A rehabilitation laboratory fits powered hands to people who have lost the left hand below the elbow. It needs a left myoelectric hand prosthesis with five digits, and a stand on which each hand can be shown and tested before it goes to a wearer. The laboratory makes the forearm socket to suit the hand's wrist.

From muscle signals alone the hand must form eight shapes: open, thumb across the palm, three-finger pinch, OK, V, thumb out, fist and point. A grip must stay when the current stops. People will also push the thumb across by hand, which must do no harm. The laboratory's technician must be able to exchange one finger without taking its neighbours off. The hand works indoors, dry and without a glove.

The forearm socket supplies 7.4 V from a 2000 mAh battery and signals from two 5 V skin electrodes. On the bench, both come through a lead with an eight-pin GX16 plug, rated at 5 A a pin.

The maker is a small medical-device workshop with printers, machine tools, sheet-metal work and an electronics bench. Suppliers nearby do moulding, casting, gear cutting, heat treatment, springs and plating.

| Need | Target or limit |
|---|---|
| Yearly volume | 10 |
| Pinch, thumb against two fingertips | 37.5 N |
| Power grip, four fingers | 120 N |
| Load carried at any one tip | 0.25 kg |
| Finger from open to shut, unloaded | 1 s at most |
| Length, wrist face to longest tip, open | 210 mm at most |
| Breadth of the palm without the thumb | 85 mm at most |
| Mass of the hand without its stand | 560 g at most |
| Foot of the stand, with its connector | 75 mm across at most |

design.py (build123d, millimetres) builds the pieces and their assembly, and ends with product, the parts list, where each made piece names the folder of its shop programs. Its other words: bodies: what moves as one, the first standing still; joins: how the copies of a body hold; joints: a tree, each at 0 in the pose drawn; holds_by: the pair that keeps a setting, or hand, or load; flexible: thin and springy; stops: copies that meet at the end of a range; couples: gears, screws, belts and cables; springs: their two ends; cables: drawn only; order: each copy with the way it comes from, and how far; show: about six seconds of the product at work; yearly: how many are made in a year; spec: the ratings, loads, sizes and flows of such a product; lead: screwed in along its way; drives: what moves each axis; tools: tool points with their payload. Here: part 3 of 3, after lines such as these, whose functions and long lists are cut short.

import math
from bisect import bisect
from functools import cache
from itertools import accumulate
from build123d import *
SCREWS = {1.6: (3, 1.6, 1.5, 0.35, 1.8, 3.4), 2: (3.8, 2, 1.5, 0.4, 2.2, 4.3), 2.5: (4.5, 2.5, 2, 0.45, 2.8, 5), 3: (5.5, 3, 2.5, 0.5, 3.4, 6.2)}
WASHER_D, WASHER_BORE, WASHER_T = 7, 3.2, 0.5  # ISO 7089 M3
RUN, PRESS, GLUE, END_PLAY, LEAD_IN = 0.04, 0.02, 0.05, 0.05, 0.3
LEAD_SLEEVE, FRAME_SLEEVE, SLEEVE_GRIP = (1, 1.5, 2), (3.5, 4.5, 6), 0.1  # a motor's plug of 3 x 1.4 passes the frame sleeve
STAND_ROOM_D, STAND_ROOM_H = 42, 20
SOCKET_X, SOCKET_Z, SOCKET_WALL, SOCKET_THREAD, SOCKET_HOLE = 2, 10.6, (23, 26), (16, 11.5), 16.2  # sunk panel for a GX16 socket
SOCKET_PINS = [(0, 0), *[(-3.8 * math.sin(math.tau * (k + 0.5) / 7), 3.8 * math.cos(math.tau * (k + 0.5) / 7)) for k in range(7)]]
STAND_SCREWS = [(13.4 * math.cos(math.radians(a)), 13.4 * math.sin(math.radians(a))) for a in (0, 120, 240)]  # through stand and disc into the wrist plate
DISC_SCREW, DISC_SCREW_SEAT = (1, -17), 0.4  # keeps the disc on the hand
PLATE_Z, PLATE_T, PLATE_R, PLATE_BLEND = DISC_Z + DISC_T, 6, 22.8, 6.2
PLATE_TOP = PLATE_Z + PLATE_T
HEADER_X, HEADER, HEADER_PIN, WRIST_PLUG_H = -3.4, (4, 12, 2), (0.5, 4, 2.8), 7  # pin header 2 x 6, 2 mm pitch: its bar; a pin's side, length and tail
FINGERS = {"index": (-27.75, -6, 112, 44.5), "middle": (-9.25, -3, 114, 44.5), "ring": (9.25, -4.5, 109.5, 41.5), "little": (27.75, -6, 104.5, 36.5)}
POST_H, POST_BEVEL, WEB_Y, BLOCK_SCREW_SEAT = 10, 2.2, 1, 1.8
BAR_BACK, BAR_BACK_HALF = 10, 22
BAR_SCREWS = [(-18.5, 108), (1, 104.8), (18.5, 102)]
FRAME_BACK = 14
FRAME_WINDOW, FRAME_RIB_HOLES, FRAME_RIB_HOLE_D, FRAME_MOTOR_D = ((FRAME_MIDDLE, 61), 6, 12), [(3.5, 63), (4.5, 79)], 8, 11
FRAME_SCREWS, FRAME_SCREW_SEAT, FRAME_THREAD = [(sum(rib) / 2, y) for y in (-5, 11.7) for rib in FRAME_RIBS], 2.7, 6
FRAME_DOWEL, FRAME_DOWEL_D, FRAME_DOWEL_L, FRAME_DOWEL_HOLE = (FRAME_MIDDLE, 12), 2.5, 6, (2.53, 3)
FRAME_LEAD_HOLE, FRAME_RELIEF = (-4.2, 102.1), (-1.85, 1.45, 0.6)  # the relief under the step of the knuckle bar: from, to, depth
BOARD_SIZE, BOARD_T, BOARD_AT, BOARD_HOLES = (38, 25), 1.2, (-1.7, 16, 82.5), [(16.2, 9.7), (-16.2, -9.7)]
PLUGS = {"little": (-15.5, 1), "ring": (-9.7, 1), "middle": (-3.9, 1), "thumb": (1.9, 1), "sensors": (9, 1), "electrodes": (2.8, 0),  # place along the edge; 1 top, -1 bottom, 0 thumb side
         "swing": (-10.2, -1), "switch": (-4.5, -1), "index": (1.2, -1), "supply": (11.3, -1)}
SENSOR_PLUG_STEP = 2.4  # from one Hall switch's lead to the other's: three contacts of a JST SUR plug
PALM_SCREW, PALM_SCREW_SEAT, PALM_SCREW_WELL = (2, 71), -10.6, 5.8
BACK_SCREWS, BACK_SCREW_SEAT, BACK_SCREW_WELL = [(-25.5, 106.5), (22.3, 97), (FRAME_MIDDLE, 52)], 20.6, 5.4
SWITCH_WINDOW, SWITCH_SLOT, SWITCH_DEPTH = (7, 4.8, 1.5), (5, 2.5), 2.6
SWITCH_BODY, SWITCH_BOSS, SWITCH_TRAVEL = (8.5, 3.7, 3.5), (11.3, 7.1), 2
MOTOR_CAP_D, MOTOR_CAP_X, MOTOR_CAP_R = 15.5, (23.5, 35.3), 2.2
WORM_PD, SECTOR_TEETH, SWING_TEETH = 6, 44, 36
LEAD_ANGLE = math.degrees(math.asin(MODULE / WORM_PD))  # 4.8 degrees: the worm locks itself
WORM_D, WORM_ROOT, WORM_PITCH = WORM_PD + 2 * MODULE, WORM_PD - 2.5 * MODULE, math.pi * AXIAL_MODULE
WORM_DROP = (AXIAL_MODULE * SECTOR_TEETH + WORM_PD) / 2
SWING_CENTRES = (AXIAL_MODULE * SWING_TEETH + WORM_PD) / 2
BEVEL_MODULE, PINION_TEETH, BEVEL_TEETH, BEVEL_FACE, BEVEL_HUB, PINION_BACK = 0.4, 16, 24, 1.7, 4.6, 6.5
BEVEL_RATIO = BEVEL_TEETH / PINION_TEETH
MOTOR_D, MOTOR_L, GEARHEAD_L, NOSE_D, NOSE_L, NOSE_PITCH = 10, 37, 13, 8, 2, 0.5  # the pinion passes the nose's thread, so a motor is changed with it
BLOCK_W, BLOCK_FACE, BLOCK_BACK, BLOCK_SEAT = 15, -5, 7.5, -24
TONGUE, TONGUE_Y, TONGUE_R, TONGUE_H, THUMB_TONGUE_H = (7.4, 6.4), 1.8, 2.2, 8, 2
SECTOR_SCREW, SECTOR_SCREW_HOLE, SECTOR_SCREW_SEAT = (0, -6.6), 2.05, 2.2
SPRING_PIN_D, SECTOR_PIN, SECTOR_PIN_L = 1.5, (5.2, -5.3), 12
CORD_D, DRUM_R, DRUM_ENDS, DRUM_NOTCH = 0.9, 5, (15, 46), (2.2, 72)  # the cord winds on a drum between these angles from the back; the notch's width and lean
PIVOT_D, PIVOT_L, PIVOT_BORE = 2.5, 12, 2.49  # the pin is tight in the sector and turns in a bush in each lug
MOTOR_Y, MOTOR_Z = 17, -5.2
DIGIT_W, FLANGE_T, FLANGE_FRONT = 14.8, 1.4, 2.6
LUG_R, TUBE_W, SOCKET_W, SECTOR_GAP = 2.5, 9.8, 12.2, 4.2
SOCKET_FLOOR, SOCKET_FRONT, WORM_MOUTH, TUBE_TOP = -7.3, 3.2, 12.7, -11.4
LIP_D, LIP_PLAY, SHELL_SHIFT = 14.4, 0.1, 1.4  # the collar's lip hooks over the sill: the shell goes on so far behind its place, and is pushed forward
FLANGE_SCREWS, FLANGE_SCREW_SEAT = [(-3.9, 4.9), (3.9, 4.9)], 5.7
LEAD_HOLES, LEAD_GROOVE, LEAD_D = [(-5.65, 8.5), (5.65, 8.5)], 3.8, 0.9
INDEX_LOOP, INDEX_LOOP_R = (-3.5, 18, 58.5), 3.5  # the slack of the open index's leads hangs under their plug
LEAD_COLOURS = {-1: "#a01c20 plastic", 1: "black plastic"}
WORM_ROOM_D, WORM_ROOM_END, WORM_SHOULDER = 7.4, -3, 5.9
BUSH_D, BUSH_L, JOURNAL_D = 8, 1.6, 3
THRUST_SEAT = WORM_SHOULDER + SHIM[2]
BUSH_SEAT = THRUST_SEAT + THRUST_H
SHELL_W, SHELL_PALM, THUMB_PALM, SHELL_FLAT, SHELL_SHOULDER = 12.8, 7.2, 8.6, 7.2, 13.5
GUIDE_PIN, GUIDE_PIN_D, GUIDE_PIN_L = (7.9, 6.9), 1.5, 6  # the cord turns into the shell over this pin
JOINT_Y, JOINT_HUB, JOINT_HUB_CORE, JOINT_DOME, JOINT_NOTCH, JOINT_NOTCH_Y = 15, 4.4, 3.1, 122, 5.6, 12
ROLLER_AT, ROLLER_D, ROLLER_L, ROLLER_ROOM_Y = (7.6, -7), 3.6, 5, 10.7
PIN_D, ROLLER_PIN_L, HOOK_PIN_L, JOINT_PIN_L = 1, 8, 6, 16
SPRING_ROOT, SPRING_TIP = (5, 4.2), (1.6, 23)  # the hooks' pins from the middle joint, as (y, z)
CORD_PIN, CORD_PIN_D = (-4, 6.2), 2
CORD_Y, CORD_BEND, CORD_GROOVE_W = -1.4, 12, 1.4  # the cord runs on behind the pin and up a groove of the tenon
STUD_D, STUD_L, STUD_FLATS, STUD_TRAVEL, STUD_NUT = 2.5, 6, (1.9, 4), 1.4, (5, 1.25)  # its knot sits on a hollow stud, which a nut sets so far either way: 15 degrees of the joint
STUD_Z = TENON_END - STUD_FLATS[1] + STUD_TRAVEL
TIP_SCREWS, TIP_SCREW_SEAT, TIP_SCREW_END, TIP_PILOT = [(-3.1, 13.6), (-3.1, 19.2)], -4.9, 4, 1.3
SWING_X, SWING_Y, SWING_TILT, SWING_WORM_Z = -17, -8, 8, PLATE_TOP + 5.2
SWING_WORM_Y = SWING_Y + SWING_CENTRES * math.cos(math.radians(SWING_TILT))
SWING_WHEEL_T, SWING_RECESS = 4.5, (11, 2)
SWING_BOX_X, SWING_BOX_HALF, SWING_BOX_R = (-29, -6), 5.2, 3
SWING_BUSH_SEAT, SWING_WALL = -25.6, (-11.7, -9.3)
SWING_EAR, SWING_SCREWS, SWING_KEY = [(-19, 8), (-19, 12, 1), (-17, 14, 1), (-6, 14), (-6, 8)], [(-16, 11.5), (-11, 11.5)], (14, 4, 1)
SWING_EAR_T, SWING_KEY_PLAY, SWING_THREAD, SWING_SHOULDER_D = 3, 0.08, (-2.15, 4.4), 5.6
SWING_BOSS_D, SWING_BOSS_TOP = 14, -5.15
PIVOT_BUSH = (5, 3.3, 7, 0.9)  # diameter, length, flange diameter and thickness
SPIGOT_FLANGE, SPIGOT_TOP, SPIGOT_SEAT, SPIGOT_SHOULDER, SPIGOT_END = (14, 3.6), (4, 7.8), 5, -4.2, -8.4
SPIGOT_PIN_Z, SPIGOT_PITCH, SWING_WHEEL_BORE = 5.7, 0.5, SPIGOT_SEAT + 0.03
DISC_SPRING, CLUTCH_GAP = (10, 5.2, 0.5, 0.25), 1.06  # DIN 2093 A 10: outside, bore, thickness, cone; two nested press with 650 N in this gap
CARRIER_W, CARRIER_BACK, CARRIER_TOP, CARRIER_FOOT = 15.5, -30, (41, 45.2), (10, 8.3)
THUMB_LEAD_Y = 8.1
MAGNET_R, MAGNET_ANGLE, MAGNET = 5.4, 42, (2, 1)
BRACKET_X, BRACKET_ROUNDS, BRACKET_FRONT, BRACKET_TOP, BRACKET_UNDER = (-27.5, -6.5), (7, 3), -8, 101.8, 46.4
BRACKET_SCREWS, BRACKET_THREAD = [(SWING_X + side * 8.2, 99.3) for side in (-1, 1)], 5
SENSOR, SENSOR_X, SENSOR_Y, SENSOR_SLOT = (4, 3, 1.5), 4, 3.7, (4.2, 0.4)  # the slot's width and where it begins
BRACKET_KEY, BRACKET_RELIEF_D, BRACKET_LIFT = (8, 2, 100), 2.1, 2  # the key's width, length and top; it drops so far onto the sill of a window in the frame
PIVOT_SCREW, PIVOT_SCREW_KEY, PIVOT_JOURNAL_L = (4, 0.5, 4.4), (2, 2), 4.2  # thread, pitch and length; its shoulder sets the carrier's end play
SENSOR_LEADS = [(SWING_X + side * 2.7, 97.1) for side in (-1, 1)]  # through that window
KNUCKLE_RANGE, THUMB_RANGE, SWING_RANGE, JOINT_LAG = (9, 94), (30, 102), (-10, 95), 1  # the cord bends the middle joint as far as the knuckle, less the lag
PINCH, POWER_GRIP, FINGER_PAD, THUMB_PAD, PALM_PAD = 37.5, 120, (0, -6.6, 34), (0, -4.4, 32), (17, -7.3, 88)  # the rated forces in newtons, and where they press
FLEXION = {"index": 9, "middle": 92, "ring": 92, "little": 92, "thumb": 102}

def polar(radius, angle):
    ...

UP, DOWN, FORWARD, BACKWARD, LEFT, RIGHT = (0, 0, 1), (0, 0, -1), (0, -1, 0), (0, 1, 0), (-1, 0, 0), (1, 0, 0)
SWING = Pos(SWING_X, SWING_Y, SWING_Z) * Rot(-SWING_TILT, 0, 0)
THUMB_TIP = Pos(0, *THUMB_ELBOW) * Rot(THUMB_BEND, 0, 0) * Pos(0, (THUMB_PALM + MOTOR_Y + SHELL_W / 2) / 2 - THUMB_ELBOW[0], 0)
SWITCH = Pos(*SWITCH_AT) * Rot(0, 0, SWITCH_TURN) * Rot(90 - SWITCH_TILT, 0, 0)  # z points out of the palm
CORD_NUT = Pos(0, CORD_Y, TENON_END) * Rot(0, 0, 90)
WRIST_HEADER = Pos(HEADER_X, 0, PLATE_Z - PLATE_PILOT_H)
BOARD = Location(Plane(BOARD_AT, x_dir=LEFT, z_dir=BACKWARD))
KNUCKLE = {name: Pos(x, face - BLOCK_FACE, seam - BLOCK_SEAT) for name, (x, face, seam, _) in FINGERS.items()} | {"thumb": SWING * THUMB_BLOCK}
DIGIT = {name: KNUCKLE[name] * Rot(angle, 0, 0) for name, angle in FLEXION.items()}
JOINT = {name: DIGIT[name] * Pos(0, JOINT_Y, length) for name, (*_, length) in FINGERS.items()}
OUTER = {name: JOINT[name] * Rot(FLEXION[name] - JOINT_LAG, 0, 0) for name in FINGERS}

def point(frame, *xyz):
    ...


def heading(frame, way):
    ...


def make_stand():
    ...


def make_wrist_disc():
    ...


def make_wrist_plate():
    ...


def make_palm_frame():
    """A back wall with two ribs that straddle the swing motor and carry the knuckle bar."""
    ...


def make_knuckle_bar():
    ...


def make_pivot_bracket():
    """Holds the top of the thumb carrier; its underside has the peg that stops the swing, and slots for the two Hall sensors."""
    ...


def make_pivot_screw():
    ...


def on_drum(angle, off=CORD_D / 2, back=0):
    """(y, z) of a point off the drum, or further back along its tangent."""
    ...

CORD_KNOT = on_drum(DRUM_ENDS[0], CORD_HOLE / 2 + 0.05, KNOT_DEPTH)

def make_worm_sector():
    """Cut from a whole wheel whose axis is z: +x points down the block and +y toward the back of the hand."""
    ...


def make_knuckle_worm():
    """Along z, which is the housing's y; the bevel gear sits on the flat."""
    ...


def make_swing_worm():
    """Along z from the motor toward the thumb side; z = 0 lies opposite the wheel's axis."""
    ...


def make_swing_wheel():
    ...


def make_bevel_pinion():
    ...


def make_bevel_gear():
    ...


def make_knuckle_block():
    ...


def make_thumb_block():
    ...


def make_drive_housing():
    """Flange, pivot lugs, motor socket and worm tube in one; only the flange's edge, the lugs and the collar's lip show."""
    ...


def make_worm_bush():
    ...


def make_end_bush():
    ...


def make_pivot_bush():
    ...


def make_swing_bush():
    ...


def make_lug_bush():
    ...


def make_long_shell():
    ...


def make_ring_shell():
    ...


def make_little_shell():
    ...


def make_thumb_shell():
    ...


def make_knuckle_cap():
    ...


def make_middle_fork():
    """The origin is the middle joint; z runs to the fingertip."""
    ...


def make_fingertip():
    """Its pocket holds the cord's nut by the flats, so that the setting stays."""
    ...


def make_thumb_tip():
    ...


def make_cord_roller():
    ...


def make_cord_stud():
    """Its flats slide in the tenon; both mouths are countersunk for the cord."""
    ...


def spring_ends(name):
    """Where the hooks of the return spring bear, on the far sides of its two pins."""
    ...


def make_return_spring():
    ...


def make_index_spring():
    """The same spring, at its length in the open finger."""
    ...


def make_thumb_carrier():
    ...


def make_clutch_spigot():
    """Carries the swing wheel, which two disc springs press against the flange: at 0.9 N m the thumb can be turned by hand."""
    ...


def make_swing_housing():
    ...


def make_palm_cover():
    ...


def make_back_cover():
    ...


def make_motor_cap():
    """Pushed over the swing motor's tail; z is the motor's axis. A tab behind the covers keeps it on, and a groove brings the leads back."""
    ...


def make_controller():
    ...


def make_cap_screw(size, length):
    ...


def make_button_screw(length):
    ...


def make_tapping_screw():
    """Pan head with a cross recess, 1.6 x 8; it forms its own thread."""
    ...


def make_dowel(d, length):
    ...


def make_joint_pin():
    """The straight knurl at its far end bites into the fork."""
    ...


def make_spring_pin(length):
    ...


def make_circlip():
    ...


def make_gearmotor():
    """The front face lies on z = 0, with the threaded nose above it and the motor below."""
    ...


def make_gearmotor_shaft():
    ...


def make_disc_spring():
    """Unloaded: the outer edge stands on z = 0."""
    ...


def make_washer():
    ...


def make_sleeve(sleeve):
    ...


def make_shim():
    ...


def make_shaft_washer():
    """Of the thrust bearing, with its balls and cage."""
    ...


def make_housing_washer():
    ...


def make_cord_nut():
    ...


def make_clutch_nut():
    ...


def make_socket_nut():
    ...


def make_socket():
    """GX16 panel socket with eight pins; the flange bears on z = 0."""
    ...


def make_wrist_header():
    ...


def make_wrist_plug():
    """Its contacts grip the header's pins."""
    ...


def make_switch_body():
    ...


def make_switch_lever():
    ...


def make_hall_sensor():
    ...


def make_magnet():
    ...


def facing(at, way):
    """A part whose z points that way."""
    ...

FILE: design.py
def worm_place(name):
    return DIGIT[name] * Pos(0, 0, -WORM_DROP) * Rot(-90, 0, 0) * Rot(0, 0, SECTOR_TEETH * FLEXION[name])


def shaft_place(name, z):
    return DIGIT[name] * Pos(0, MOTOR_Y, z) * Rot(180, 0, 0) * Rot(0, 0, 180 / PINION_TEETH - BEVEL_RATIO * SECTOR_TEETH * FLEXION[name])


def cross_pin(frame, y, z, length):
    return frame * facing((-length / 2, y, z), RIGHT)


def spring_place(name):
    root, tip = spring_ends(name)
    return facing(root, tip - root)


DIGITS = list(FLEXION)
SECTOR = Location(Plane((0, 0, 0), x_dir=DOWN, z_dir=RIGHT))
SWING_WORM = SWING * Location(Plane((0, SWING_CENTRES, 0), x_dir=UP, z_dir=LEFT))
SWING_MOTOR = SWING_WORM * Pos(0, 0, SWING_X - SWING_BOX_X[1])
CLUTCH_FACE = SWING_RECESS[1] - SWING_WHEEL_T / 2
SWITCH_UNIT = SWITCH * Pos(0, 0, -SWITCH_DEPTH - SWITCH_BODY[2])
SOCKET = facing((SOCKET_X, SOCKET_WALL[0], SOCKET_Z), BACKWARD)
SENSORS = [SWING * Pos(side * SENSOR_X, SENSOR_Y, BRACKET_UNDER + 0.1) for side in (-1, 1)]

if __name__ == "__main__":
    assembly = Compound(children=[
        Location() * make_stand(),  # Stand-1
        SOCKET * make_socket(),  # Power socket-1
        facing((SOCKET_X, SOCKET_WALL[1], SOCKET_Z), BACKWARD) * make_socket_nut(),  # Socket nut-1
        *[facing((x, y, STAND_ROOM_H), DOWN) * make_washer() for x, y in STAND_SCREWS],  # Stand washer
        *[facing((x, y, STAND_ROOM_H - WASHER_T), DOWN) * make_cap_screw(3, 25) for x, y in STAND_SCREWS],  # Stand screw
        Location() * make_wrist_disc(),  # Wrist disc-1
        Pos(*DISC_SCREW, PLATE_TOP - DISC_SCREW_SEAT) * make_cap_screw(2.5, 8),  # Disc screw-1
        Location() * make_wrist_plate(),  # Wrist plate-1
        WRIST_HEADER * make_wrist_header(),  # Wrist header-1
        WRIST_HEADER * make_wrist_plug(),  # Wrist plug-1
        Location() * make_palm_frame(),  # Palm frame-1
        Pos(*FRAME_DOWEL, PLATE_TOP + FRAME_DOWEL_HOLE[1] - 0.5 - FRAME_DOWEL_L) * make_dowel(FRAME_DOWEL_D, FRAME_DOWEL_L),  # Frame dowel-1
        *[facing((x, y, PLATE_Z + FRAME_SCREW_SEAT), DOWN) * make_cap_screw(2.5, 8) for x, y in FRAME_SCREWS],  # Frame screw

        facing((FRAME_LEAD_HOLE[0], BAR_BACK, FRAME_LEAD_HOLE[1]), BACKWARD) * make_sleeve(FRAME_SLEEVE),  # Frame sleeve-1
        KNUCKLE["thumb"] * facing((0, THUMB_LEAD_Y, BLOCK_SEAT), DOWN) * make_sleeve(FRAME_SLEEVE),  # Frame sleeve-2
        Location() * make_knuckle_bar(),  # Knuckle bar-1
        *[facing((x, FRAME_BACK - 2.5, z), BACKWARD) * make_cap_screw(2.5, 6) for x, z in BAR_SCREWS],  # Bar screw
        Location() * make_pivot_bracket(),  # Pivot bracket-1
        *[facing((x, FRAME_BACK - 2, z), BACKWARD) * make_cap_screw(2, 6) for x, z in BRACKET_SCREWS],  # Bracket screw
        SWING * Pos(0, 0, CARRIER_TOP[1] + PIVOT_BUSH[3] + END_PLAY) * make_pivot_screw(),  # Pivot screw, thread lock-1
        *[place * make_hall_sensor() for place in SENSORS],  # Hall sensor
        BOARD * make_controller(),  # Controller-1
        *[BOARD * Pos(u, v, BOARD_T) * make_cap_screw(2, 4) for u, v in BOARD_HOLES],  # Board screw
        Location() * make_palm_cover(),  # Palm cover-1
        facing((PALM_SCREW[0], PALM_SCREW_SEAT, PALM_SCREW[1]), FORWARD) * make_cap_screw(2.5, 8),  # Palm screw-1
        Location() * make_back_cover(),  # Back cover-1
        *[facing((x, BACK_SCREW_SEAT, z), BACKWARD) * make_cap_screw(2.5, 10) for x, z in BACK_SCREWS],  # Back screw
        Location(Plane((MOTOR_CAP_X[0], SWING_WORM_Y, SWING_WORM_Z), x_dir=BACKWARD, z_dir=RIGHT)) * make_motor_cap(),  # Motor cap-1
        SWITCH_UNIT * make_switch_body(),  # Switch body-1
        SWITCH_UNIT * make_switch_lever(),  # Switch lever-1
        *[KNUCKLE[name] * make_knuckle_block() for name in FINGERS],  # Knuckle block
        *[facing((x, face + BLOCK_SCREW_SEAT, seam - POST_H / 2), FORWARD) * make_button_screw(8) for x, face, seam, _ in FINGERS.values()],  # Block screw, thread lock
        KNUCKLE["thumb"] * make_thumb_block(),  # Thumb block-1
        KNUCKLE["thumb"] * facing((0, TONGUE_Y, CARRIER_BACK), DOWN) * make_cap_screw(2.5, 8),  # Thumb screw, thread lock-1
        *[KNUCKLE[name] * SECTOR * make_worm_sector() for name in DIGITS],  # Worm sector
        *[KNUCKLE[name] * facing((SECTOR_SCREW_SEAT - BLOCK_W / 2, *SECTOR_SCREW), LEFT) * make_cap_screw(2, 12) for name in DIGITS],  # Sector screw, thread lock
        *[KNUCKLE[name] * facing((-BLOCK_W / 2 if name == "thumb" else BLOCK_W / 2 - SECTOR_PIN_L, *SECTOR_PIN), RIGHT) * make_spring_pin(SECTOR_PIN_L) for name in DIGITS],  # Sector pin
        *[DIGIT[name] * make_drive_housing() for name in DIGITS],  # Drive housing
        *[DIGIT[name] * Pos(x, y, -FLANGE_T / 2) * make_sleeve(LEAD_SLEEVE) for name in DIGITS for x, y in LEAD_HOLES],  # Lead sleeve
        *[DIGIT[name] * facing((side * TUBE_W / 2, 0, 0), (side, 0, 0)) * make_lug_bush() for name in DIGITS for side in (-1, 1)],  # Lug bush
        *[cross_pin(KNUCKLE[name], 0, 0, PIVOT_L) * make_dowel(PIVOT_D, PIVOT_L) for name in DIGITS],  # Knuckle pin
        *[DIGIT[name] * facing((0, WORM_ROOM_END, -WORM_DROP), BACKWARD) * make_end_bush() for name in DIGITS],  # End bush
        *[DIGIT[name] * facing((0, BUSH_SEAT, -WORM_DROP), BACKWARD) * make_worm_bush() for name in DIGITS],  # Worm bush
        facing((SWING_BUSH_SEAT, SWING_WORM_Y, SWING_WORM_Z), LEFT) * make_worm_bush(),  # Worm bush
        *[DIGIT[name] * facing((0, BUSH_SEAT + BUSH_L, -WORM_DROP), BACKWARD) * make_circlip() for name in DIGITS],  # Circlip
        facing((SWING_BUSH_SEAT - BUSH_L, SWING_WORM_Y, SWING_WORM_Z), LEFT) * make_circlip(),  # Circlip
        *[worm_place(name) * make_knuckle_worm() for name in DIGITS],  # Knuckle worm
        *[worm_place(name) * Pos(0, 0, WORM_SHOULDER) * make_shim() for name in DIGITS],  # Shim
        *[worm_place(name) * Pos(0, 0, THRUST_SEAT) * make_shaft_washer() for name in DIGITS],  # Thrust bearing shaft washer
        *[DIGIT[name] * facing((0, BUSH_SEAT, -WORM_DROP), FORWARD) * make_housing_washer() for name in DIGITS],  # Thrust bearing housing washer
        *[worm_place(name) * Pos(0, 0, MOTOR_Y) * make_bevel_gear() for name in DIGITS],  # Bevel gear
        *[shaft_place(name, -WORM_DROP) * make_bevel_pinion() for name in DIGITS],  # Bevel pinion
        *[DIGIT[name] * Pos(0, MOTOR_Y, MOTOR_Z) * Rot(180, 0, 0) * make_gearmotor() for name in DIGITS],  # Gearmotor
        SWING_MOTOR * make_gearmotor(),  # Gearmotor
        *[shaft_place(name, MOTOR_Z) * make_gearmotor_shaft() for name in DIGITS],  # Gearmotor shaft
        SWING_MOTOR * make_gearmotor_shaft(),  # Gearmotor shaft
        *[DIGIT[name] * make_long_shell() for name in ("index", "middle")],  # Long finger shell
        DIGIT["ring"] * make_ring_shell(),  # Ring finger shell-1
        DIGIT["little"] * make_little_shell(),  # Little finger shell-1
        DIGIT["thumb"] * make_thumb_shell(),  # Thumb shell-1
        DIGIT["thumb"] * THUMB_TIP * make_thumb_tip(),  # Thumb tip-1
        *[DIGIT[name] * Pos(x, y, FLANGE_SCREW_SEAT) * make_cap_screw(1.6, 8) for name in DIGITS for x, y in FLANGE_SCREWS],  # Shell screw
        *[DIGIT[name] * make_knuckle_cap() for name in DIGITS],  # Knuckle cap
        *[JOINT[name] * facing((0, ROLLER_AT[0] - JOINT_Y, ROLLER_AT[1]), RIGHT) * make_cord_roller() for name in FINGERS],  # Cord roller
        *[cross_pin(JOINT[name], ROLLER_AT[0] - JOINT_Y, ROLLER_AT[1], ROLLER_PIN_L) * make_dowel(PIN_D, ROLLER_PIN_L) for name in FINGERS],  # Roller pin
        *[cross_pin(DIGIT[name], *GUIDE_PIN, GUIDE_PIN_L) * make_dowel(GUIDE_PIN_D, GUIDE_PIN_L) for name in FINGERS],  # Guide pin
        *[cross_pin(JOINT[name], *SPRING_ROOT, HOOK_PIN_L) * make_dowel(PIN_D, HOOK_PIN_L) for name in FINGERS],  # Hook pin
        *[cross_pin(OUTER[name], *SPRING_TIP, HOOK_PIN_L) * make_dowel(PIN_D, HOOK_PIN_L) for name in FINGERS],  # Hook pin
        *[OUTER[name] * make_middle_fork() for name in FINGERS],  # Middle fork
        *[cross_pin(OUTER[name], 0, 0, JOINT_PIN_L) * make_joint_pin() for name in FINGERS],  # Joint pin
        *[cross_pin(OUTER[name], *CORD_PIN, JOINT_PIN_L) * make_dowel(CORD_PIN_D, JOINT_PIN_L) for name in FINGERS],  # Cord pin
        *[OUTER[name] * Pos(0, CORD_Y, STUD_Z) * make_cord_stud() for name in FINGERS],  # Cord stud
        *[OUTER[name] * CORD_NUT * make_cord_nut() for name in FINGERS],  # Cord nut
        *[OUTER[name] * make_fingertip() for name in FINGERS],  # Fingertip
        *[OUTER[name] * facing((TIP_SCREW_SEAT, y, z), LEFT) * make_tapping_screw() for name in FINGERS for y, z in TIP_SCREWS],  # Tip screw
        spring_place("index") * make_index_spring(),  # Index spring-1
        *[spring_place(name) * make_return_spring() for name in ("middle", "ring", "little")],  # Return spring
        Location() * make_swing_housing(),  # Swing housing-1
        *[Pos(x, y, PLATE_TOP + SWING_EAR_T) * make_cap_screw(2, 6) for x, y in SWING_SCREWS],  # Housing screw, thread lock
        facing((SWING_WALL[0], SWING_WORM_Y, SWING_WORM_Z), LEFT) * make_swing_bush(),  # Swing bush-1
        SWING_WORM * make_swing_worm(),  # Swing worm-1
        SWING * Pos(0, 0, SWING_BOSS_TOP) * make_pivot_bush(),  # Pivot bush-1
        SWING * Pos(0, 0, CARRIER_TOP[1]) * make_pivot_bush(),  # Pivot bush-2
        SWING * make_thumb_carrier(),  # Thumb carrier-1
        SWING * make_clutch_spigot(),  # Clutch spigot-1
        SWING * cross_pin(Rot(0, 0, 90), 0, SPIGOT_PIN_Z, CARRIER_FOOT[0]) * make_spring_pin(CARRIER_FOOT[0]),  # Spigot pin-1
        SWING * make_swing_wheel(),  # Swing wheel-1
        *[SWING * facing((0, 0, CLUTCH_FACE - k * DISC_SPRING[2]), DOWN) * make_disc_spring() for k in (0, 1)],  # Disc spring
        SWING * facing((0, 0, CLUTCH_FACE - CLUTCH_GAP), DOWN) * make_clutch_nut(),  # Clutch nut, thread lock-1
        SWING * Pos(*polar(MAGNET_R, MAGNET_ANGLE), CARRIER_TOP[1] - MAGNET[1] - 0.1) * make_magnet(),  # Magnet-1
    ])


# ======== Leads and cords ========

def xyz(vector):
    return [round(v, 3) for v in Vector(vector)]


def on(name, frame, *spots):
    """Points of a lead that ride on one body."""
    return [(name, point(frame, *spot)) for spot in spots]


def fixed(*spots):
    return on("frame", Location(), *spots)


def lead(d, colour, *runs):
    stops = [stop for run in runs for stop in run]
    ways = [sum(((b[1] - a[1]).normalized() for a, b in zip(near, near[1:])), Vector()).normalized() for near in (stops[max(k - 1, 0):k + 2] for k in range(len(stops)))]
    return {"d": d, "finish": colour, "through": [[name, xyz(at), xyz(way)] for (name, at), way in zip(stops, ways)]}


def into_plug(name, aside=0):
    """The last straight of a lead, into its socket on the controller."""
    along, edge = PLUGS[name]
    spots = [(along + aside, edge * (BOARD_SIZE[1] / 2 + out)) if edge else (BOARD_SIZE[0] / 2 + out, along + aside) for out in (2.5, -1)]
    return on("frame", BOARD, *[(*spot, BOARD_T + 1.4) for spot in spots])


def motor_lead(name, side):
    """From the motor's tail, back through the shell and the flange, and out of the knuckle cap. A shut digit has drawn its slack out; the index's hangs in a loop."""
    tail, (x, y) = MOTOR_Z + MOTOR_L, LEAD_HOLES[1]
    inside = [(3, MOTOR_Y, tail + 0.8), (3, 14.4, tail + 0.8), (3, 12, tail - 1.8), (3, 12, 8), (3.1, 11.8, 4.2), (x - 0.4, y + 0.6, 2.7), (x, y, 1.3), (x, y, -3), (x, y, -14)]
    run = on(name, DIGIT[name], *[(side * u, v, w) for u, v, w in inside])
    beside = (side * x, 10, -6)  # the worm tube of a shut digit
    x, gap = KNUCKLE[name].position.X, side * 0.5
    if name == "index":
        rest = on("frame", KNUCKLE[name], (side * 4.5, 8.6, -21)) + fixed((-30.5 + gap, 9 + gap, 104), (-29.5 + gap, 7.5 + gap, 93), (-26.5 + gap, 10.5, 80), (-20 + gap, 12.5, 68 + gap))
        rest += fixed((-8 + gap, 13.5, 65 + gap)) + on("frame", Pos(*INDEX_LOOP), *[(gap, *polar(INDEX_LOOP_R, angle)) for angle in range(180, 361, 45)])
    elif name == "thumb":
        rest = on("swing", KNUCKLE[name], beside, (3 * gap, THUMB_LEAD_Y + 1.8, -17), (gap, THUMB_LEAD_Y + 0.6, BLOCK_SEAT), (gap, THUMB_LEAD_Y, CARRIER_BACK), (gap, 4, CARRIER_BACK - 3.6), (gap, -6, CARRIER_BACK - 1.6))
        rest += fixed((-4.9 + gap, 2, 99.5), *[(FRAME_LEAD_HOLE[0] + gap, BAR_BACK + past, FRAME_LEAD_HOLE[1]) for past in (-1, FRAME_SLEEVE[2] + 0.5)])
    else:
        goal = point(BOARD, PLUGS[name][0], 0, 0).X
        rest = on("frame", KNUCKLE[name], beside, (side * 4.5, 9, -19), (side * 2, 15, -23)) + fixed(((x + goal) / 2 + gap, 18.6, 104 + gap))
    return lead(LEAD_D, LEAD_COLOURS[side], run, rest, into_plug(name, -gap))


def swing_lead(side):
    tail, y, z, gap = SWING_BOX_X[1] + MOTOR_L, SWING_WORM_Y + side * 0.5, SWING_WORM_Z, side * 0.5
    return lead(LEAD_D, LEAD_COLOURS[side], fixed((tail + 1.2, y - gap, z + 2 + side), (tail + 1.7, y, z + 4.4), (tail, y, z + 5.7), (MOTOR_CAP_X[0] - 0.5, y, z + 5.7), (19.5 + gap, 8, 60), (17.5 + gap, 16, 63 + gap)), into_plug("swing", -gap))


def switch_lead(side):
    (x, z), gap = FRAME_WINDOW[0], side * 0.5
    return lead(LEAD_D, "black plastic", on("frame", SWITCH_UNIT, (1.25 + 1.25 * side, 0, -3)), fixed((x + gap, -6, 56), (x + gap, 2, z - 1), (x + gap, FRAME_BACK, z)), into_plug("switch", -gap))


def sensor_lead(k):
    x, z = SENSOR_LEADS[k]
    return lead(1.2, "black plastic", on("frame", SENSORS[k], (0, 4, 0.75)), fixed((x, BAR_BACK, z), (x, FRAME_BACK, z), (x + 1, 18, z + 3 + k), ((x - 10) / 2 + 1, 20, z + 5 + k)), into_plug("sensors", (0.5 - k) * SENSOR_PLUG_STEP))


def stand_lead(d, colour, pin, y):
    """From a pin of the socket to the wrist plug, with a loop that lets the plug out of the neck."""
    u, v = SOCKET_PINS[pin]
    cup = point(SOCKET, u, v, -12)
    loop = [(cup.X, 4, cup.Z), (cup.X + y, -6, cup.Z - 3), (2 * y, -15, 9), (y, y - 6, 15), (HEADER_X, y, 23)]
    return lead(d, colour, fixed(tuple(cup), *loop), on("frame", WRIST_HEADER, (0, y, -WRIST_PLUG_H)))


def wrist_lead(d, colour, x, y, name, aside):
    """From the tails of the wrist header, out of their potting and over the swing motor."""
    x, plug, over = HEADER_X + x, into_plug(name, aside), 55 - y
    goal = plug[0][1].X
    rise = fixed((x, y, PLATE_TOP), (x, y, 53), (x, 4, over), (x + (goal - x) * 0.7, 14, over + 2), *([] if PLUGS[name][1] else [(goal, 17, 76)]))
    return lead(d, colour, on("frame", WRIST_HEADER, (x - HEADER_X, y, HEADER[2] + HEADER_PIN[2])), rise, plug)


def cord(name):
    """Braided UHMWPE of 0.9, which breaks at 900 N and is stretched with its knots at 250 N before it is set.

    Knotted in the sector, wound on its drum as the knuckle bends, led behind the guide pin, the roller and the pin of the fork, and knotted on the stud.
    """
    behind, (start, end) = ROLLER_AT[0] + (ROLLER_D + CORD_D) / 2, DRUM_ENDS
    wound = [on_drum(angle) for angle in (start, (start + end) / 2, end) if angle <= max(start, FLEXION[name])]
    round_pin = [Vector(CORD_PIN) + Vector(polar((CORD_PIN_D + CORD_D) / 2 + 0.05, -angle)) for angle in range(FLEXION[name], 0, -40)]
    inside = [(GUIDE_PIN[0] + (GUIDE_PIN_D + CORD_D) / 2, GUIDE_PIN[1]), (9.3, 12), (behind, FINGERS[name][3] + ROLLER_AT[1])]
    return lead(CORD_D, "grey plastic", on("frame", KNUCKLE[name], *[(0, *spot) for spot in (CORD_KNOT, *wound)]), on(name, DIGIT[name], *[(0, *spot) for spot in inside]),
                on(name + " tip", OUTER[name], *[(0, spot.X, spot.Y) for spot in round_pin], (0, CORD_Y, CORD_BEND + 1), (0, CORD_Y, STUD_Z), (0, CORD_Y, STUD_Z + STUD_L)))


# ======== The product ========

def copies(name, *numbers):
    return [f"{name}-{n}" for n in numbers]


def put(names, way, travel, frame=Location()):
    return {"put": [names] if isinstance(names, str) else names, "from": xyz(heading(frame, way)), "travel": travel}


def hinge(name, carrier, frame, way, span=None, **more):
    return {"name": name, "type": "hinge", "on": carrier, "moves": name, "at": xyz(frame.position), "axis": xyz(heading(frame, way)), **({"range": span} if span else {}), **more}


def made(name, material, finish, **more):
    return {name: {"folder": name.lower().replace(" ", "_"), "material": material, "finish": finish, **more}}


def thread(male, d, pitch, start, end):
    return {"male": male, "d": d, "pitch": pitch, "from": xyz(start), "to": xyz(end)}


def grip(copy, frame, pad, newtons):
    return {"on": copy, "newtons": newtons, "at": xyz(point(frame, *pad)), "way": xyz(heading(frame, BACKWARD))}


def digit_steps(name):
    """A digit is built on the bench, from its drive housing outward, and then set on its block."""
    k, frame = NUMBER[name], DIGIT[name]
    motor = {"group": name + " motor", "steps": [{"put": [f"Gearmotor-{k}", f"Gearmotor shaft-{k}"]}, put(f"Bevel pinion-{k}", DOWN, 8, frame)]}
    steps = [{"put": [f"Drive housing-{k}"]}, put(copies("Lead sleeve", 2 * k - 1, 2 * k), UP, 4, frame), put(f"Lug bush-{2 * k - 1}", LEFT, 6, frame), put(f"Lug bush-{2 * k}", RIGHT, 6, frame),
             *[put([f"{piece}-{k}" for piece in pieces], BACKWARD, 35, frame) for pieces in WORM_STACK], motor, put(f"@{name} motor", UP, 25, frame),
             put(f"Worm sector-{k}", UP, 60, frame), put(f"Knuckle pin-{k}", RIGHT, 16, frame), put(f"Knuckle cap-{k}", DOWN, 25, frame)]
    hooked, screws = [xyz(heading(frame, (0, SHELL_SHIFT, 0))), xyz(heading(frame, (0, 0, 40)))], put(copies("Shell screw", 2 * k - 1, 2 * k), UP, 14, frame)
    if name == "thumb":
        steps += [{"put": [SHELL[name]], "path": hooked}, screws, put("Thumb tip-1", UP, 15, frame * THUMB_TIP)]
    else:
        steps += [{"group": name + " shell", "steps": [{"put": [SHELL[name]]}, put(f"Guide pin-{k}", DOWN, 10, frame)]}, {"put": [f"@{name} shell"], "path": hooked}, screws,
                  put(f"Cord roller-{k}", FORWARD, 8, frame), put([f"Roller pin-{k}", f"Hook pin-{k}"], RIGHT, 14, frame), put(f"Middle fork-{k}", UP, 20, OUTER[name]),
                  put([f"Joint pin-{k}", f"Cord pin-{k}", f"Hook pin-{k + 4}"], RIGHT, 20, frame), put(SPRING[name], BACKWARD, 12, OUTER[name]),
                  *[put(f"{piece}-{k}", UP, 22, OUTER[name]) for piece in ("Cord stud", "Cord nut", "Fingertip")], put(copies("Tip screw", 2 * k - 1, 2 * k), LEFT, 14, frame)]
    block = KNUCKLE[name]
    return {"group": name + " digit", "steps": steps + [{"put": [BLOCK[name]], "path": [xyz(heading(block, (0, -12.5, 0))), xyz(heading(block, (0, 0, -30)))]},
                                                        put(f"Sector screw, thread lock-{k}", LEFT, 18, block), put(f"Sector pin-{k}", LEFT if name == "thumb" else RIGHT, 16, block)]}


NUMBER = {name: k + 1 for k, name in enumerate(DIGITS)}
SHELL = dict(zip(DIGITS, ["Long finger shell-1", "Long finger shell-2", "Ring finger shell-1", "Little finger shell-1", "Thumb shell-1"]))
BLOCK = dict(zip(DIGITS, [*copies("Knuckle block", 1, 2, 3, 4), "Thumb block-1"]))
SPRING = dict(zip(FINGERS, ["Index spring-1", *copies("Return spring", 1, 2, 3)]))
SPAN = {name: [end - FLEXION[name] for end in (THUMB_RANGE if name == "thumb" else KNUCKLE_RANGE)] for name in DIGITS}
WORM_STACK = [["End bush"], ["Knuckle worm"], ["Shim"], ["Thrust bearing shaft washer", "Thrust bearing housing washer"], ["Worm bush"], ["Circlip"], ["Bevel gear"]]
ALUMINIUM, BRASS, BRONZE, STAINLESS, WORM_STEEL, POM = "aluminium 6061-T6", "brass C360", "phosphor bronze", "stainless steel 303", "stainless steel 420", "acetal (POM)"
SPRING_STEEL = "stainless steel 304"
GEARMOTOR = "planetary gear motor 10 mm, coreless brushed, 7.4 V 4 W, 16:1, output shaft in ball bearings"
THRUST_BEARING = "thrust ball bearing F3-8M, 3 x 8 x 3.5"
SLIDE_SWITCH = "slide switch SPDT, 8.5 x 3.7, 2 mm travel, lever 2"
SLEEVES = {"Lead sleeve": LEAD_SLEEVE, "Frame sleeve": FRAME_SLEEVE}
GX16 = "GX aviation connector, 16 mm panel socket, 8 pins, 125 V, 5 A"


def pose(swing=0, **angles):
    return {"swing": swing, **{name: angles[name] - FLEXION[name] for name in DIGITS}}


product = {
    "name": "Five-finger myoelectric prosthetic hand, left",
    "yearly": 10,
    "pieces": {
        **made("Stand", POM, "black plastic"),
        **{key: piece for name in ("Wrist disc", "Wrist plate", "Palm frame", "Knuckle bar", "Pivot bracket", "Knuckle block", "Thumb block", "Thumb carrier") for key, piece in made(name, ALUMINIUM, "aluminium").items()},
        **made("Drive housing", ALUMINIUM, "aluminium", threads=[thread(False, NOSE_D, NOSE_PITCH, (0, MOTOR_Y, MOTOR_Z), (0, MOTOR_Y, SOCKET_FLOOR))]),
        **made("Swing housing", ALUMINIUM, "aluminium", threads=[thread(False, NOSE_D, NOSE_PITCH, (SWING_BOX_X[1], SWING_WORM_Y, SWING_WORM_Z), (SWING_BOX_X[1] - NOSE_L - NOSE_PITCH, SWING_WORM_Y, SWING_WORM_Z))]),
        **made("Worm sector", BRONZE, "phosphor bronze"),
        **{key: piece for name in ("End bush", "Worm bush", "Pivot bush", "Swing bush", "Lug bush") for key, piece in made(name, BRONZE, "bronze").items()},
        **made("Swing wheel", BRASS, "brass"),
        **made("Knuckle worm", WORM_STEEL, "stainless steel"),
        **made("Swing worm", WORM_STEEL, "stainless steel"),
        **made("Pivot screw, thread lock", STAINLESS, "stainless steel", folder="pivot_screw", threads=[thread(True, *PIVOT_SCREW[:2], (0, 0, 0), (0, 0, PIVOT_SCREW[2]))]),
        **made("Cord stud", BRASS, "brass", threads=[thread(True, STUD_D, SCREWS[STUD_D][3], (0, 0, 0), (0, 0, STUD_L))]),
        **made("Clutch spigot", STAINLESS, "stainless steel", threads=[thread(True, SPIGOT_SEAT, SPIGOT_PITCH, (0, 0, SPIGOT_SHOULDER), (0, 0, CLUTCH_FACE))]),
        **made("Cord roller", POM, "white plastic"),
        **{key: piece for name in ("Palm cover", "Back cover", "Motor cap", "Long finger shell", "Ring finger shell", "Little finger shell", "Thumb shell", "Thumb tip", "Knuckle cap", "Middle fork", "Fingertip")
           for key, piece in made(name, "ABS", "#1e2024 plastic").items()},
        **made("Return spring", SPRING_STEEL, "stainless steel"),
        **made("Index spring", SPRING_STEEL, "stainless steel"),  # the fourth return spring, listed apart for its fitted length
        **made("Controller", "FR4", "black"),
        "Gearmotor": {"bought": GEARMOTOR, "finish": "steel", "material": "steel", "grams": 17, "threads": [thread(True, NOSE_D, NOSE_PITCH, (0, 0, 0), (0, 0, NOSE_L))]},
        "Gearmotor shaft": {"bought": GEARMOTOR, "finish": "steel", "material": "steel", "grams": 0.2},
        "Bevel pinion": {"bought": "bevel pinion for 1.5:1, module 0.4, 16 teeth, bore 2 with flat", "finish": "steel", "material": "steel", "grams": 0.4},
        "Bevel gear": {"bought": "bevel gear for 1.5:1, module 0.4, 24 teeth, bore 2.5 with flat", "finish": "steel", "material": "steel", "grams": 0.8},
        "Thrust bearing shaft washer": {"bought": THRUST_BEARING, "finish": "ground steel", "material": "bearing steel 100Cr6", "grams": 0.55},
        "Thrust bearing housing washer": {"bought": THRUST_BEARING, "finish": "ground steel", "material": "bearing steel 100Cr6", "grams": 0.3},
        "Shim": {"bought": "shim ring 3 x 6 x 0.2, steel, DIN 988", "finish": "steel", "material": "steel", "grams": 0.03},
        "Circlip": {"bought": "bore circlip DIN 472 8 x 0.8, groove 8.4 x 0.9", "finish": "blackened steel", "material": "spring steel", "grams": 0.14, "flexible": True},
        "Disc spring": {"bought": "disc spring DIN 2093 A, 10 x 5.2 x 0.5, 325 N", "finish": "blackened steel", "material": "spring steel", "grams": 0.22, "flexible": True},
        "Sector pin": {"bought": "slotted spring pin ISO 8752 1.5 x 12, heavy duty, 1.58 kN", "finish": "stainless steel", "material": "spring steel", "grams": 0.1, "flexible": True},
        "Spigot pin": {"bought": "slotted spring pin ISO 8752 1.5 x 10, heavy duty, 1.58 kN", "finish": "stainless steel", "material": "spring steel", "grams": 0.08, "flexible": True},
        "Knuckle pin": {"bought": "hardened dowel pin 2.5 m6 x 12, steel, ISO 8734", "finish": "ground steel", "material": "hardened steel, 60 HRC", "grams": 0.46},
        "Cord pin": {"bought": "hardened dowel pin 2 m6 x 16, steel, ISO 8734", "finish": "ground steel", "material": "hardened steel, 60 HRC", "grams": 0.39},
        "Joint pin": {"bought": "hinge pin 2.5 x 16, knurled at one end", "finish": "stainless steel", "material": "stainless steel 303", "grams": 0.6},
        **{name: {"bought": "silicone sleeve {} x {}, cut {} long".format(*sleeve), "finish": "black rubber", "material": "silicone"} for name, sleeve in SLEEVES.items()},
        "Switch body": {"bought": SLIDE_SWITCH, "finish": "steel", "material": "steel", "grams": 0.24},
        "Switch lever": {"bought": SLIDE_SWITCH, "finish": "black plastic", "material": "PA6", "grams": 0.04},
        "Power socket": {"bought": GX16, "finish": "nickel", "material": "zinc", "grams": 11.7, "threads": [thread(True, SOCKET_THREAD[0], 1, (0, 0, 0), (0, 0, SOCKET_THREAD[1]))]},
        "Socket nut": {"bought": "thin nut M16 x 1, 18 across flats", "finish": "nickel", "material": "brass", "grams": 1.4, "threads": [thread(False, SOCKET_THREAD[0], 1, (0, 0, 0), (0, 0, 2))]},
        "Wrist header": {"bought": "pin header connector, male 2x6, 2 mm pitch, 3 A a pin", "finish": "black plastic", "material": "PBT-GF30", "grams": 0.35},
        "Wrist plug": {"bought": "crimp plug connector, female 2x6, 2 mm pitch, 3 A a contact, with key", "finish": "black plastic", "material": "PBT-GF30", "grams": 0.6},
        "Hall sensor": {"bought": "Hall switch sensor A3213, TO-92S, 3.3 V", "finish": "black plastic", "material": "epoxy", "grams": 0.1},
        "Magnet": {"bought": "MAGNET 2x1"},
        "Clutch nut, thread lock": {"bought": "ISO4035 M5x0.5"},  # a thin nut of these outer sizes with a fine thread
        "Stand washer": {"bought": "ISO7089 M3", "finish": "stainless steel"},
        "Block screw, thread lock": {"bought": "ISO7380 M3x8", "finish": "stainless steel"},
        "Sector screw, thread lock": {"bought": "ISO4762 M2x12", "finish": "zinc steel", "material": "alloy steel, class 10.9"},  # the shut stop loads it in shear
        "Tip screw": {"bought": "TAPPING 1.6x8", "finish": "blackened steel"},
        "Cord nut": {"bought": "ISO4035 M2.5", "finish": "stainless steel"},
        **{name: {"bought": f"ISO4762 {size}", "finish": "stainless steel"} for name, size in {
            "Stand screw": "M3x25", "Disc screw": "M2.5x8", "Frame screw": "M2.5x8", "Bar screw": "M2.5x6", "Bracket screw": "M2x6", "Board screw": "M2x4", "Thumb screw, thread lock": "M2.5x8", "Housing screw, thread lock": "M2x6"}.items()},
        **{name: {"bought": f"ISO4762 {size}", "finish": "blackened steel"} for name, size in {"Palm screw": "M2.5x8", "Back screw": "M2.5x10", "Shell screw": "M1.6x8"}.items()},
        **{name: {"bought": f"ISO2338 {size}"} for name, size in {"Frame dowel": "2.5x6", "Guide pin": "1.5x6", "Roller pin": "1x8", "Hook pin": "1x6"}.items()},
    },
    "bodies": {
        "frame": ["Stand-1"],
        "swing": ["Thumb carrier-1", "Clutch spigot-1", "Spigot pin-1", "Swing wheel-1", "Disc spring-1", "Disc spring-2", "Clutch nut, thread lock-1", "Magnet-1", "Pivot bush-2", "Frame sleeve-2", "Thumb block-1", "Thumb screw, thread lock-1", "Worm sector-5", "Knuckle pin-5", "Sector screw, thread lock-5", "Sector pin-5"],
        "swing worm": ["Swing worm-1", "Gearmotor shaft-6"],
        "switch": ["Switch lever-1"],
        **{name: [SHELL[name], *[copy for piece in ("Shell screw", "Lead sleeve", "Lug bush") for copy in copies(piece, 2 * k - 1, 2 * k)],
                  *[f"{piece}-{k}" for piece in ("Drive housing", "End bush", "Thrust bearing housing washer", "Worm bush", "Circlip", "Gearmotor", "Knuckle cap")],
                  *(["Thumb tip-1"] if name == "thumb" else [f"Guide pin-{k}", f"Cord roller-{k}", f"Roller pin-{k}", f"Hook pin-{k}", SPRING[name]])] for name, k in NUMBER.items()},
        **{name + " worm": [f"Knuckle worm-{k}", f"Shim-{k}", f"Thrust bearing shaft washer-{k}", f"Bevel gear-{k}"] for name, k in NUMBER.items()},
        **{name + " motor": [f"Gearmotor shaft-{k}", f"Bevel pinion-{k}"] for name, k in NUMBER.items()},
        **{name + " tip": [f"Middle fork-{k}", f"Joint pin-{k}", f"Cord pin-{k}", f"Hook pin-{k + 4}", f"Cord stud-{k}", f"Cord nut-{k}", f"Fingertip-{k}", *copies("Tip screw", 2 * k - 1, 2 * k)] for name, k in NUMBER.items() if name in FINGERS},
    },
    "joins": [
        ["Frame dowel-1", "Wrist plate-1", "press"], ["Pivot bush-1", "Wrist plate-1", "press"], ["Pivot bush-2", "Thumb carrier-1", "press"], ["Swing bush-1", "Swing housing-1", "press"],
        ["Clutch spigot-1", "Thumb carrier-1", "press"], ["Spigot pin-1", "Thumb carrier-1", "press"], ["Motor cap-1", "Gearmotor-6", "press"],
        ["Wrist header-1", "Wrist plate-1", "glue"], ["Wrist plug-1", "Wrist header-1", "press"], ["Frame sleeve-1", "Palm frame-1", "press"], ["Frame sleeve-2", "Thumb carrier-1", "press"],
        ["Magnet-1", "Thumb carrier-1", "glue"], ["Hall sensor-1", "Pivot bracket-1", "glue"], ["Hall sensor-2", "Pivot bracket-1", "glue"], ["Switch body-1", "Palm cover-1", "glue"], ["Thumb tip-1", "Thumb shell-1", "glue"],
        *[[f"Gearmotor-{k}", housing, "glue"] for k, housing in enumerate([*copies("Drive housing", 1, 2, 3, 4, 5), "Swing housing-1"], 1)],  # weak thread lock on the motor's nose
        ["Pivot screw, thread lock-1", "Pivot bracket-1", "glue"],  # thread lock keeps the end play as it is set
        *[join for name, k in NUMBER.items() for join in (
            [f"End bush-{k}", f"Drive housing-{k}", "press"], [f"Knuckle pin-{k}", f"Worm sector-{k}", "press"], [f"Bevel gear-{k}", f"Knuckle worm-{k}", "glue"],
            [f"Bevel pinion-{k}", f"Gearmotor shaft-{k}", "glue"], [f"Sector pin-{k}", BLOCK[name], "press"], [f"Knuckle cap-{k}", f"Drive housing-{k}", "snap"],
            *[[sleeve, f"Drive housing-{k}", "press"] for sleeve in copies("Lead sleeve", 2 * k - 1, 2 * k)], *[[lug, f"Drive housing-{k}", "glue"] for lug in copies("Lug bush", 2 * k - 1, 2 * k)])],
        *[join for name in FINGERS for k in [NUMBER[name]] for join in (
            [f"Guide pin-{k}", SHELL[name], "glue"], [f"Roller pin-{k}", SHELL[name], "glue"], [f"Hook pin-{k}", SHELL[name], "glue"], [f"Hook pin-{k + 4}", f"Middle fork-{k}", "glue"],
            [f"Joint pin-{k}", f"Middle fork-{k}", "press"], [f"Cord pin-{k}", f"Middle fork-{k}", "glue"])],
    ],

    "joints": [
        hinge("swing", "frame", SWING, UP, list(SWING_RANGE)),
        hinge("swing worm", "frame", SWING_WORM, DOWN),
        *[hinge(name, "swing" if name == "thumb" else "frame", DIGIT[name], RIGHT, SPAN[name]) for name in DIGITS],
        *[hinge(name + " worm", name, worm_place(name), UP) for name in DIGITS],
        *[hinge(name + " motor", name, shaft_place(name, MOTOR_Z), DOWN) for name in DIGITS],
        *[hinge(name + " tip", name, JOINT[name], RIGHT, SPAN[name]) for name in FINGERS],
        {**hinge("switch", "frame", SWITCH_UNIT, RIGHT, [0, SWITCH_TRAVEL]), "type": "slide", "holds_by": ["Switch lever-1", "Switch body-1"]},
    ],
    "stops": [
        *[{"joint": "swing", "at": end, "between": ["Thumb carrier-1", "Pivot bracket-1"]} for end in SWING_RANGE],
        *[{"joint": name, "at": end, "between": [f"Drive housing-{k}", BLOCK[name]]} for name, k in NUMBER.items() for end in SPAN[name]],
    ],
    "couples": [
        {"follows": "swing worm", "drive": "swing", "ratio": SWING_TEETH, "between": ["Swing worm-1", "Swing wheel-1"]},
        *[{"follows": name + " worm", "drive": name, "ratio": SECTOR_TEETH, "between": [f"Knuckle worm-{k}", f"Worm sector-{k}"]} for name, k in NUMBER.items()],
        *[{"follows": name + " motor", "drive": name + " worm", "ratio": BEVEL_RATIO, "between": [f"Bevel pinion-{k}", f"Bevel gear-{k}"]} for name, k in NUMBER.items()],
        *[{"follows": name + " tip", "drive": name, "ratio": 1, "cable": True} for name in FINGERS],  # true within 2 degrees; the cord only pulls, so a push from behind folds the tip
    ],
    "springs": [{"copy": SPRING[name], "from": [name, xyz(spring_ends(name)[0])], "to": [name + " tip", xyz(spring_ends(name)[1])]} for name in FINGERS],
    # The motor has 3.4 ohms, gives 3.7 mN m an ampere, bears 0.6 A for good and runs free at 18,100 rpm on 7.4 V. Its bridge limits it to 1.67 A in a digit and 1.33 A in the swing
    # The gearhead passes on 81%, and two ball bearings in its nose carry the pinion's 30 N; the bevels pass on 92%.
    # With its bearings, in MoS2 grease, a knuckle's worm passes on 35% as it closes and the swing's 27%.
    # A knuckle is geared 16 x 1.5 x 44 and the swing 16 x 36. Each worm locks itself and is the only brake.
    # A digit moves on 0.6 A at most. Only the last squeeze, on the work or on the shut stop, and backing out of it, take the full current, for 0.2 s; the controller sums each motor's heat.
    "drives": [
        *[{"joint": name, "by": [f"Gearmotor-{k}", f"Gearmotor shaft-{k}"], "rated": 0.61, "peak": 1.7, "speed": 103} for name, k in NUMBER.items()],
        {"joint": "swing", "by": ["Gearmotor-6", "Gearmotor shaft-6"], "rated": 0.28, "peak": 0.62, "speed": 188},
    ],
    "tools": [*[{"on": f"Fingertip-{NUMBER[name]}", "at": xyz(point(OUTER[name], *FINGER_PAD)), "payload_kg": 0.25} for name in FINGERS],
              {"on": "Thumb tip-1", "at": xyz(point(DIGIT["thumb"] * THUMB_TIP, *THUMB_PAD)), "payload_kg": 0.25}],
    # Supply: a protected 7.4 V 2000 mAh lithium battery in the forearm socket. Each pole takes two pins of the GX16 socket and four of the wrist header, and a lead of 0.75 mm2;
    # then come a 10 A fuse and a MOSFET that the slide switch opens and shuts.
    # 5 V, 50 mA: the two skin electrodes, by a four-core cable to the other four pins of the socket. Their 5 V and two signals take the header's other three pins;
    # their return joins the minus lead in the wrist plug. Inside the hand the fourth core is a screen, grounded at the board only, so it carries no motor current.
    # 3.3 V, 60 mA: controller, radio, and the two Hall switches of the thumb swing, each by a three-core lead. The controller reads the six shunts in place of encoders.
    # The Hall switches share a six-way JST SUR plug and the electrodes have a four-way JST SH, so neither goes into the other's socket.
    "cables": [
        *[motor_lead(name, side) for name in DIGITS for side in (-1, 1)],
        *[make(side) for make in (swing_lead, switch_lead) for side in (-1, 1)],
        sensor_lead(0), sensor_lead(1),
        wrist_lead(1.5, "red plastic", -0.85, -3, "supply", 2), wrist_lead(1.5, "black plastic", 0.85, -3, "supply", -2), wrist_lead(1.8, "grey plastic", 0.5, -5, "electrodes", 0),
        stand_lead(1.5, "red plastic", 2, 3), stand_lead(1.5, "black plastic", 0, 0), stand_lead(1.8, "grey plastic", 6, -3),
        *[cord(name) for name in FINGERS],
    ],
    # Leads are soldered and cords knotted as each digit is built, and plugged in before the covers go on; they have no steps here
    "order": [
        {"put": ["Wrist plate-1"]}, put("Pivot bush-1", UP, 8, SWING), put("Frame dowel-1", UP, 10), put("Wrist header-1", DOWN, 8),
        {"group": "swing drive", "steps": [{"put": ["Swing housing-1"]}, put("Swing bush-1", LEFT, 25), put("Swing worm-1", LEFT, 25), put("Worm bush-6", LEFT, 10), put("Circlip-6", LEFT, 6),
                                           put(["Gearmotor-6", "Gearmotor shaft-6"], RIGHT, 10)]},
        put("@swing drive", UP, 12), put(copies("Housing screw, thread lock", 1, 2), UP, 14), put("Palm frame-1", UP, 16), put(copies("Frame screw", 1, 2, 3, 4), DOWN, 14),
        put("Wrist disc-1", DOWN, 8), put("Disc screw-1", UP, 12), put("Frame sleeve-1", BACKWARD, 6),
        digit_steps("thumb"),
        {"group": "thumb", "steps": [{"put": ["Thumb carrier-1"]}, put("Pivot bush-2", UP, 6, SWING), put("Magnet-1", UP, 4, SWING), put("Frame sleeve-2", DOWN, 8, KNUCKLE["thumb"]),
                                     put("Clutch spigot-1", DOWN, 8, SWING), put("Spigot pin-1", FORWARD, 14, SWING),
                                     *[put(piece, DOWN, 14, SWING) for piece in ("Swing wheel-1", "Disc spring-1", "Disc spring-2", "Clutch nut, thread lock-1")],
                                     put("@thumb digit", UP, 22, KNUCKLE["thumb"]), put("Thumb screw, thread lock-1", DOWN, 12, KNUCKLE["thumb"])]},
        {"put": ["@thumb"], "path": [xyz(heading(SWING, (0, 0, 9))), [0, -45, 0]], "lead": round(WORM_PITCH * SWING_TEETH / math.tan(math.radians(LEAD_ANGLE))), "at": xyz(SWING.position)},
        {"group": "bracket", "steps": [{"put": ["Pivot bracket-1"]}, put(copies("Hall sensor", 1, 2), DOWN, 5, SWING)]},
        {"put": ["@bracket"], "path": [[0, 0, BRACKET_LIFT], xyz(heading(SWING, (0, -30, 0)))]}, put(copies("Bracket screw", 1, 2), BACKWARD, 12), put("Pivot screw, thread lock-1", UP, 12, SWING),
        put("Knuckle bar-1", UP, 25), put(copies("Bar screw", 1, 2, 3), BACKWARD, 12),
        *[step for name in FINGERS for step in (digit_steps(name), put(f"@{name} digit", UP, 70))],
        put(copies("Block screw, thread lock", 1, 2, 3, 4), FORWARD, 14),
        put("Controller-1", BACKWARD, 20), put(copies("Board screw", 1, 2), BACKWARD, 12), put("Motor cap-1", RIGHT, 12),
        {"group": "palm", "steps": [{"put": ["Palm cover-1"]}, put(["Switch body-1", "Switch lever-1"], DOWN, 10, SWITCH)]},
        put("@palm", FORWARD, 40), put("Palm screw-1", FORWARD, 16), put("Back cover-1", BACKWARD, 35), put(copies("Back screw", 1, 2, 3), BACKWARD, 24),
        {"group": "stand", "steps": [{"put": ["Stand-1"]}, put("Power socket-1", FORWARD, 14), put("Socket nut-1", BACKWARD, 10)]},
        put("Wrist plug-1", DOWN, 8), put("@stand", DOWN, 8), put(copies("Stand washer", 1, 2, 3), DOWN, 20), put(copies("Stand screw", 1, 2, 3), DOWN, 46),
    ],
    "show": [  # open, thumb across, three-finger pinch, OK, V, thumb out, fist, point
        {"move": pose(index=9, middle=9, ring=9, little=9, thumb=30), "seconds": 0.9},
        {"move": pose(90, index=9, middle=9, ring=9, little=9, thumb=30), "seconds": 0.8},
        {"move": pose(90, index=50, middle=52, ring=70, little=70, thumb=62), "seconds": 0.8},
        {"move": pose(90, index=50, middle=12, ring=10, little=9, thumb=62), "seconds": 0.7},
        {"move": pose(90, index=9, middle=9, ring=90, little=90, thumb=98), "seconds": 0.9},
        {"move": pose(index=9, middle=9, ring=90, little=90, thumb=45), "seconds": 0.8},
        {"move": pose(index=90, middle=90, ring=90, little=90, thumb=30), "seconds": 0.9},
        {"move": pose(**FLEXION), "seconds": 0.9},
    ],
    "spec": {"grams": 586, "volts": 7.4,
             "loads": [grip("Thumb tip-1", DIGIT["thumb"] * THUMB_TIP, THUMB_PAD, PINCH), *[grip(f"Fingertip-{NUMBER[name]}", OUTER[name], FINGER_PAD, PINCH / 2) for name in ("index", "middle")],
                       *[grip(SHELL[name], DIGIT[name], (0, SHELL_PALM, FINGERS[name][3] - 10), POWER_GRIP / 4) for name in FINGERS], grip("Palm cover-1", Location(), PALM_PAD, POWER_GRIP / 2)]},
}
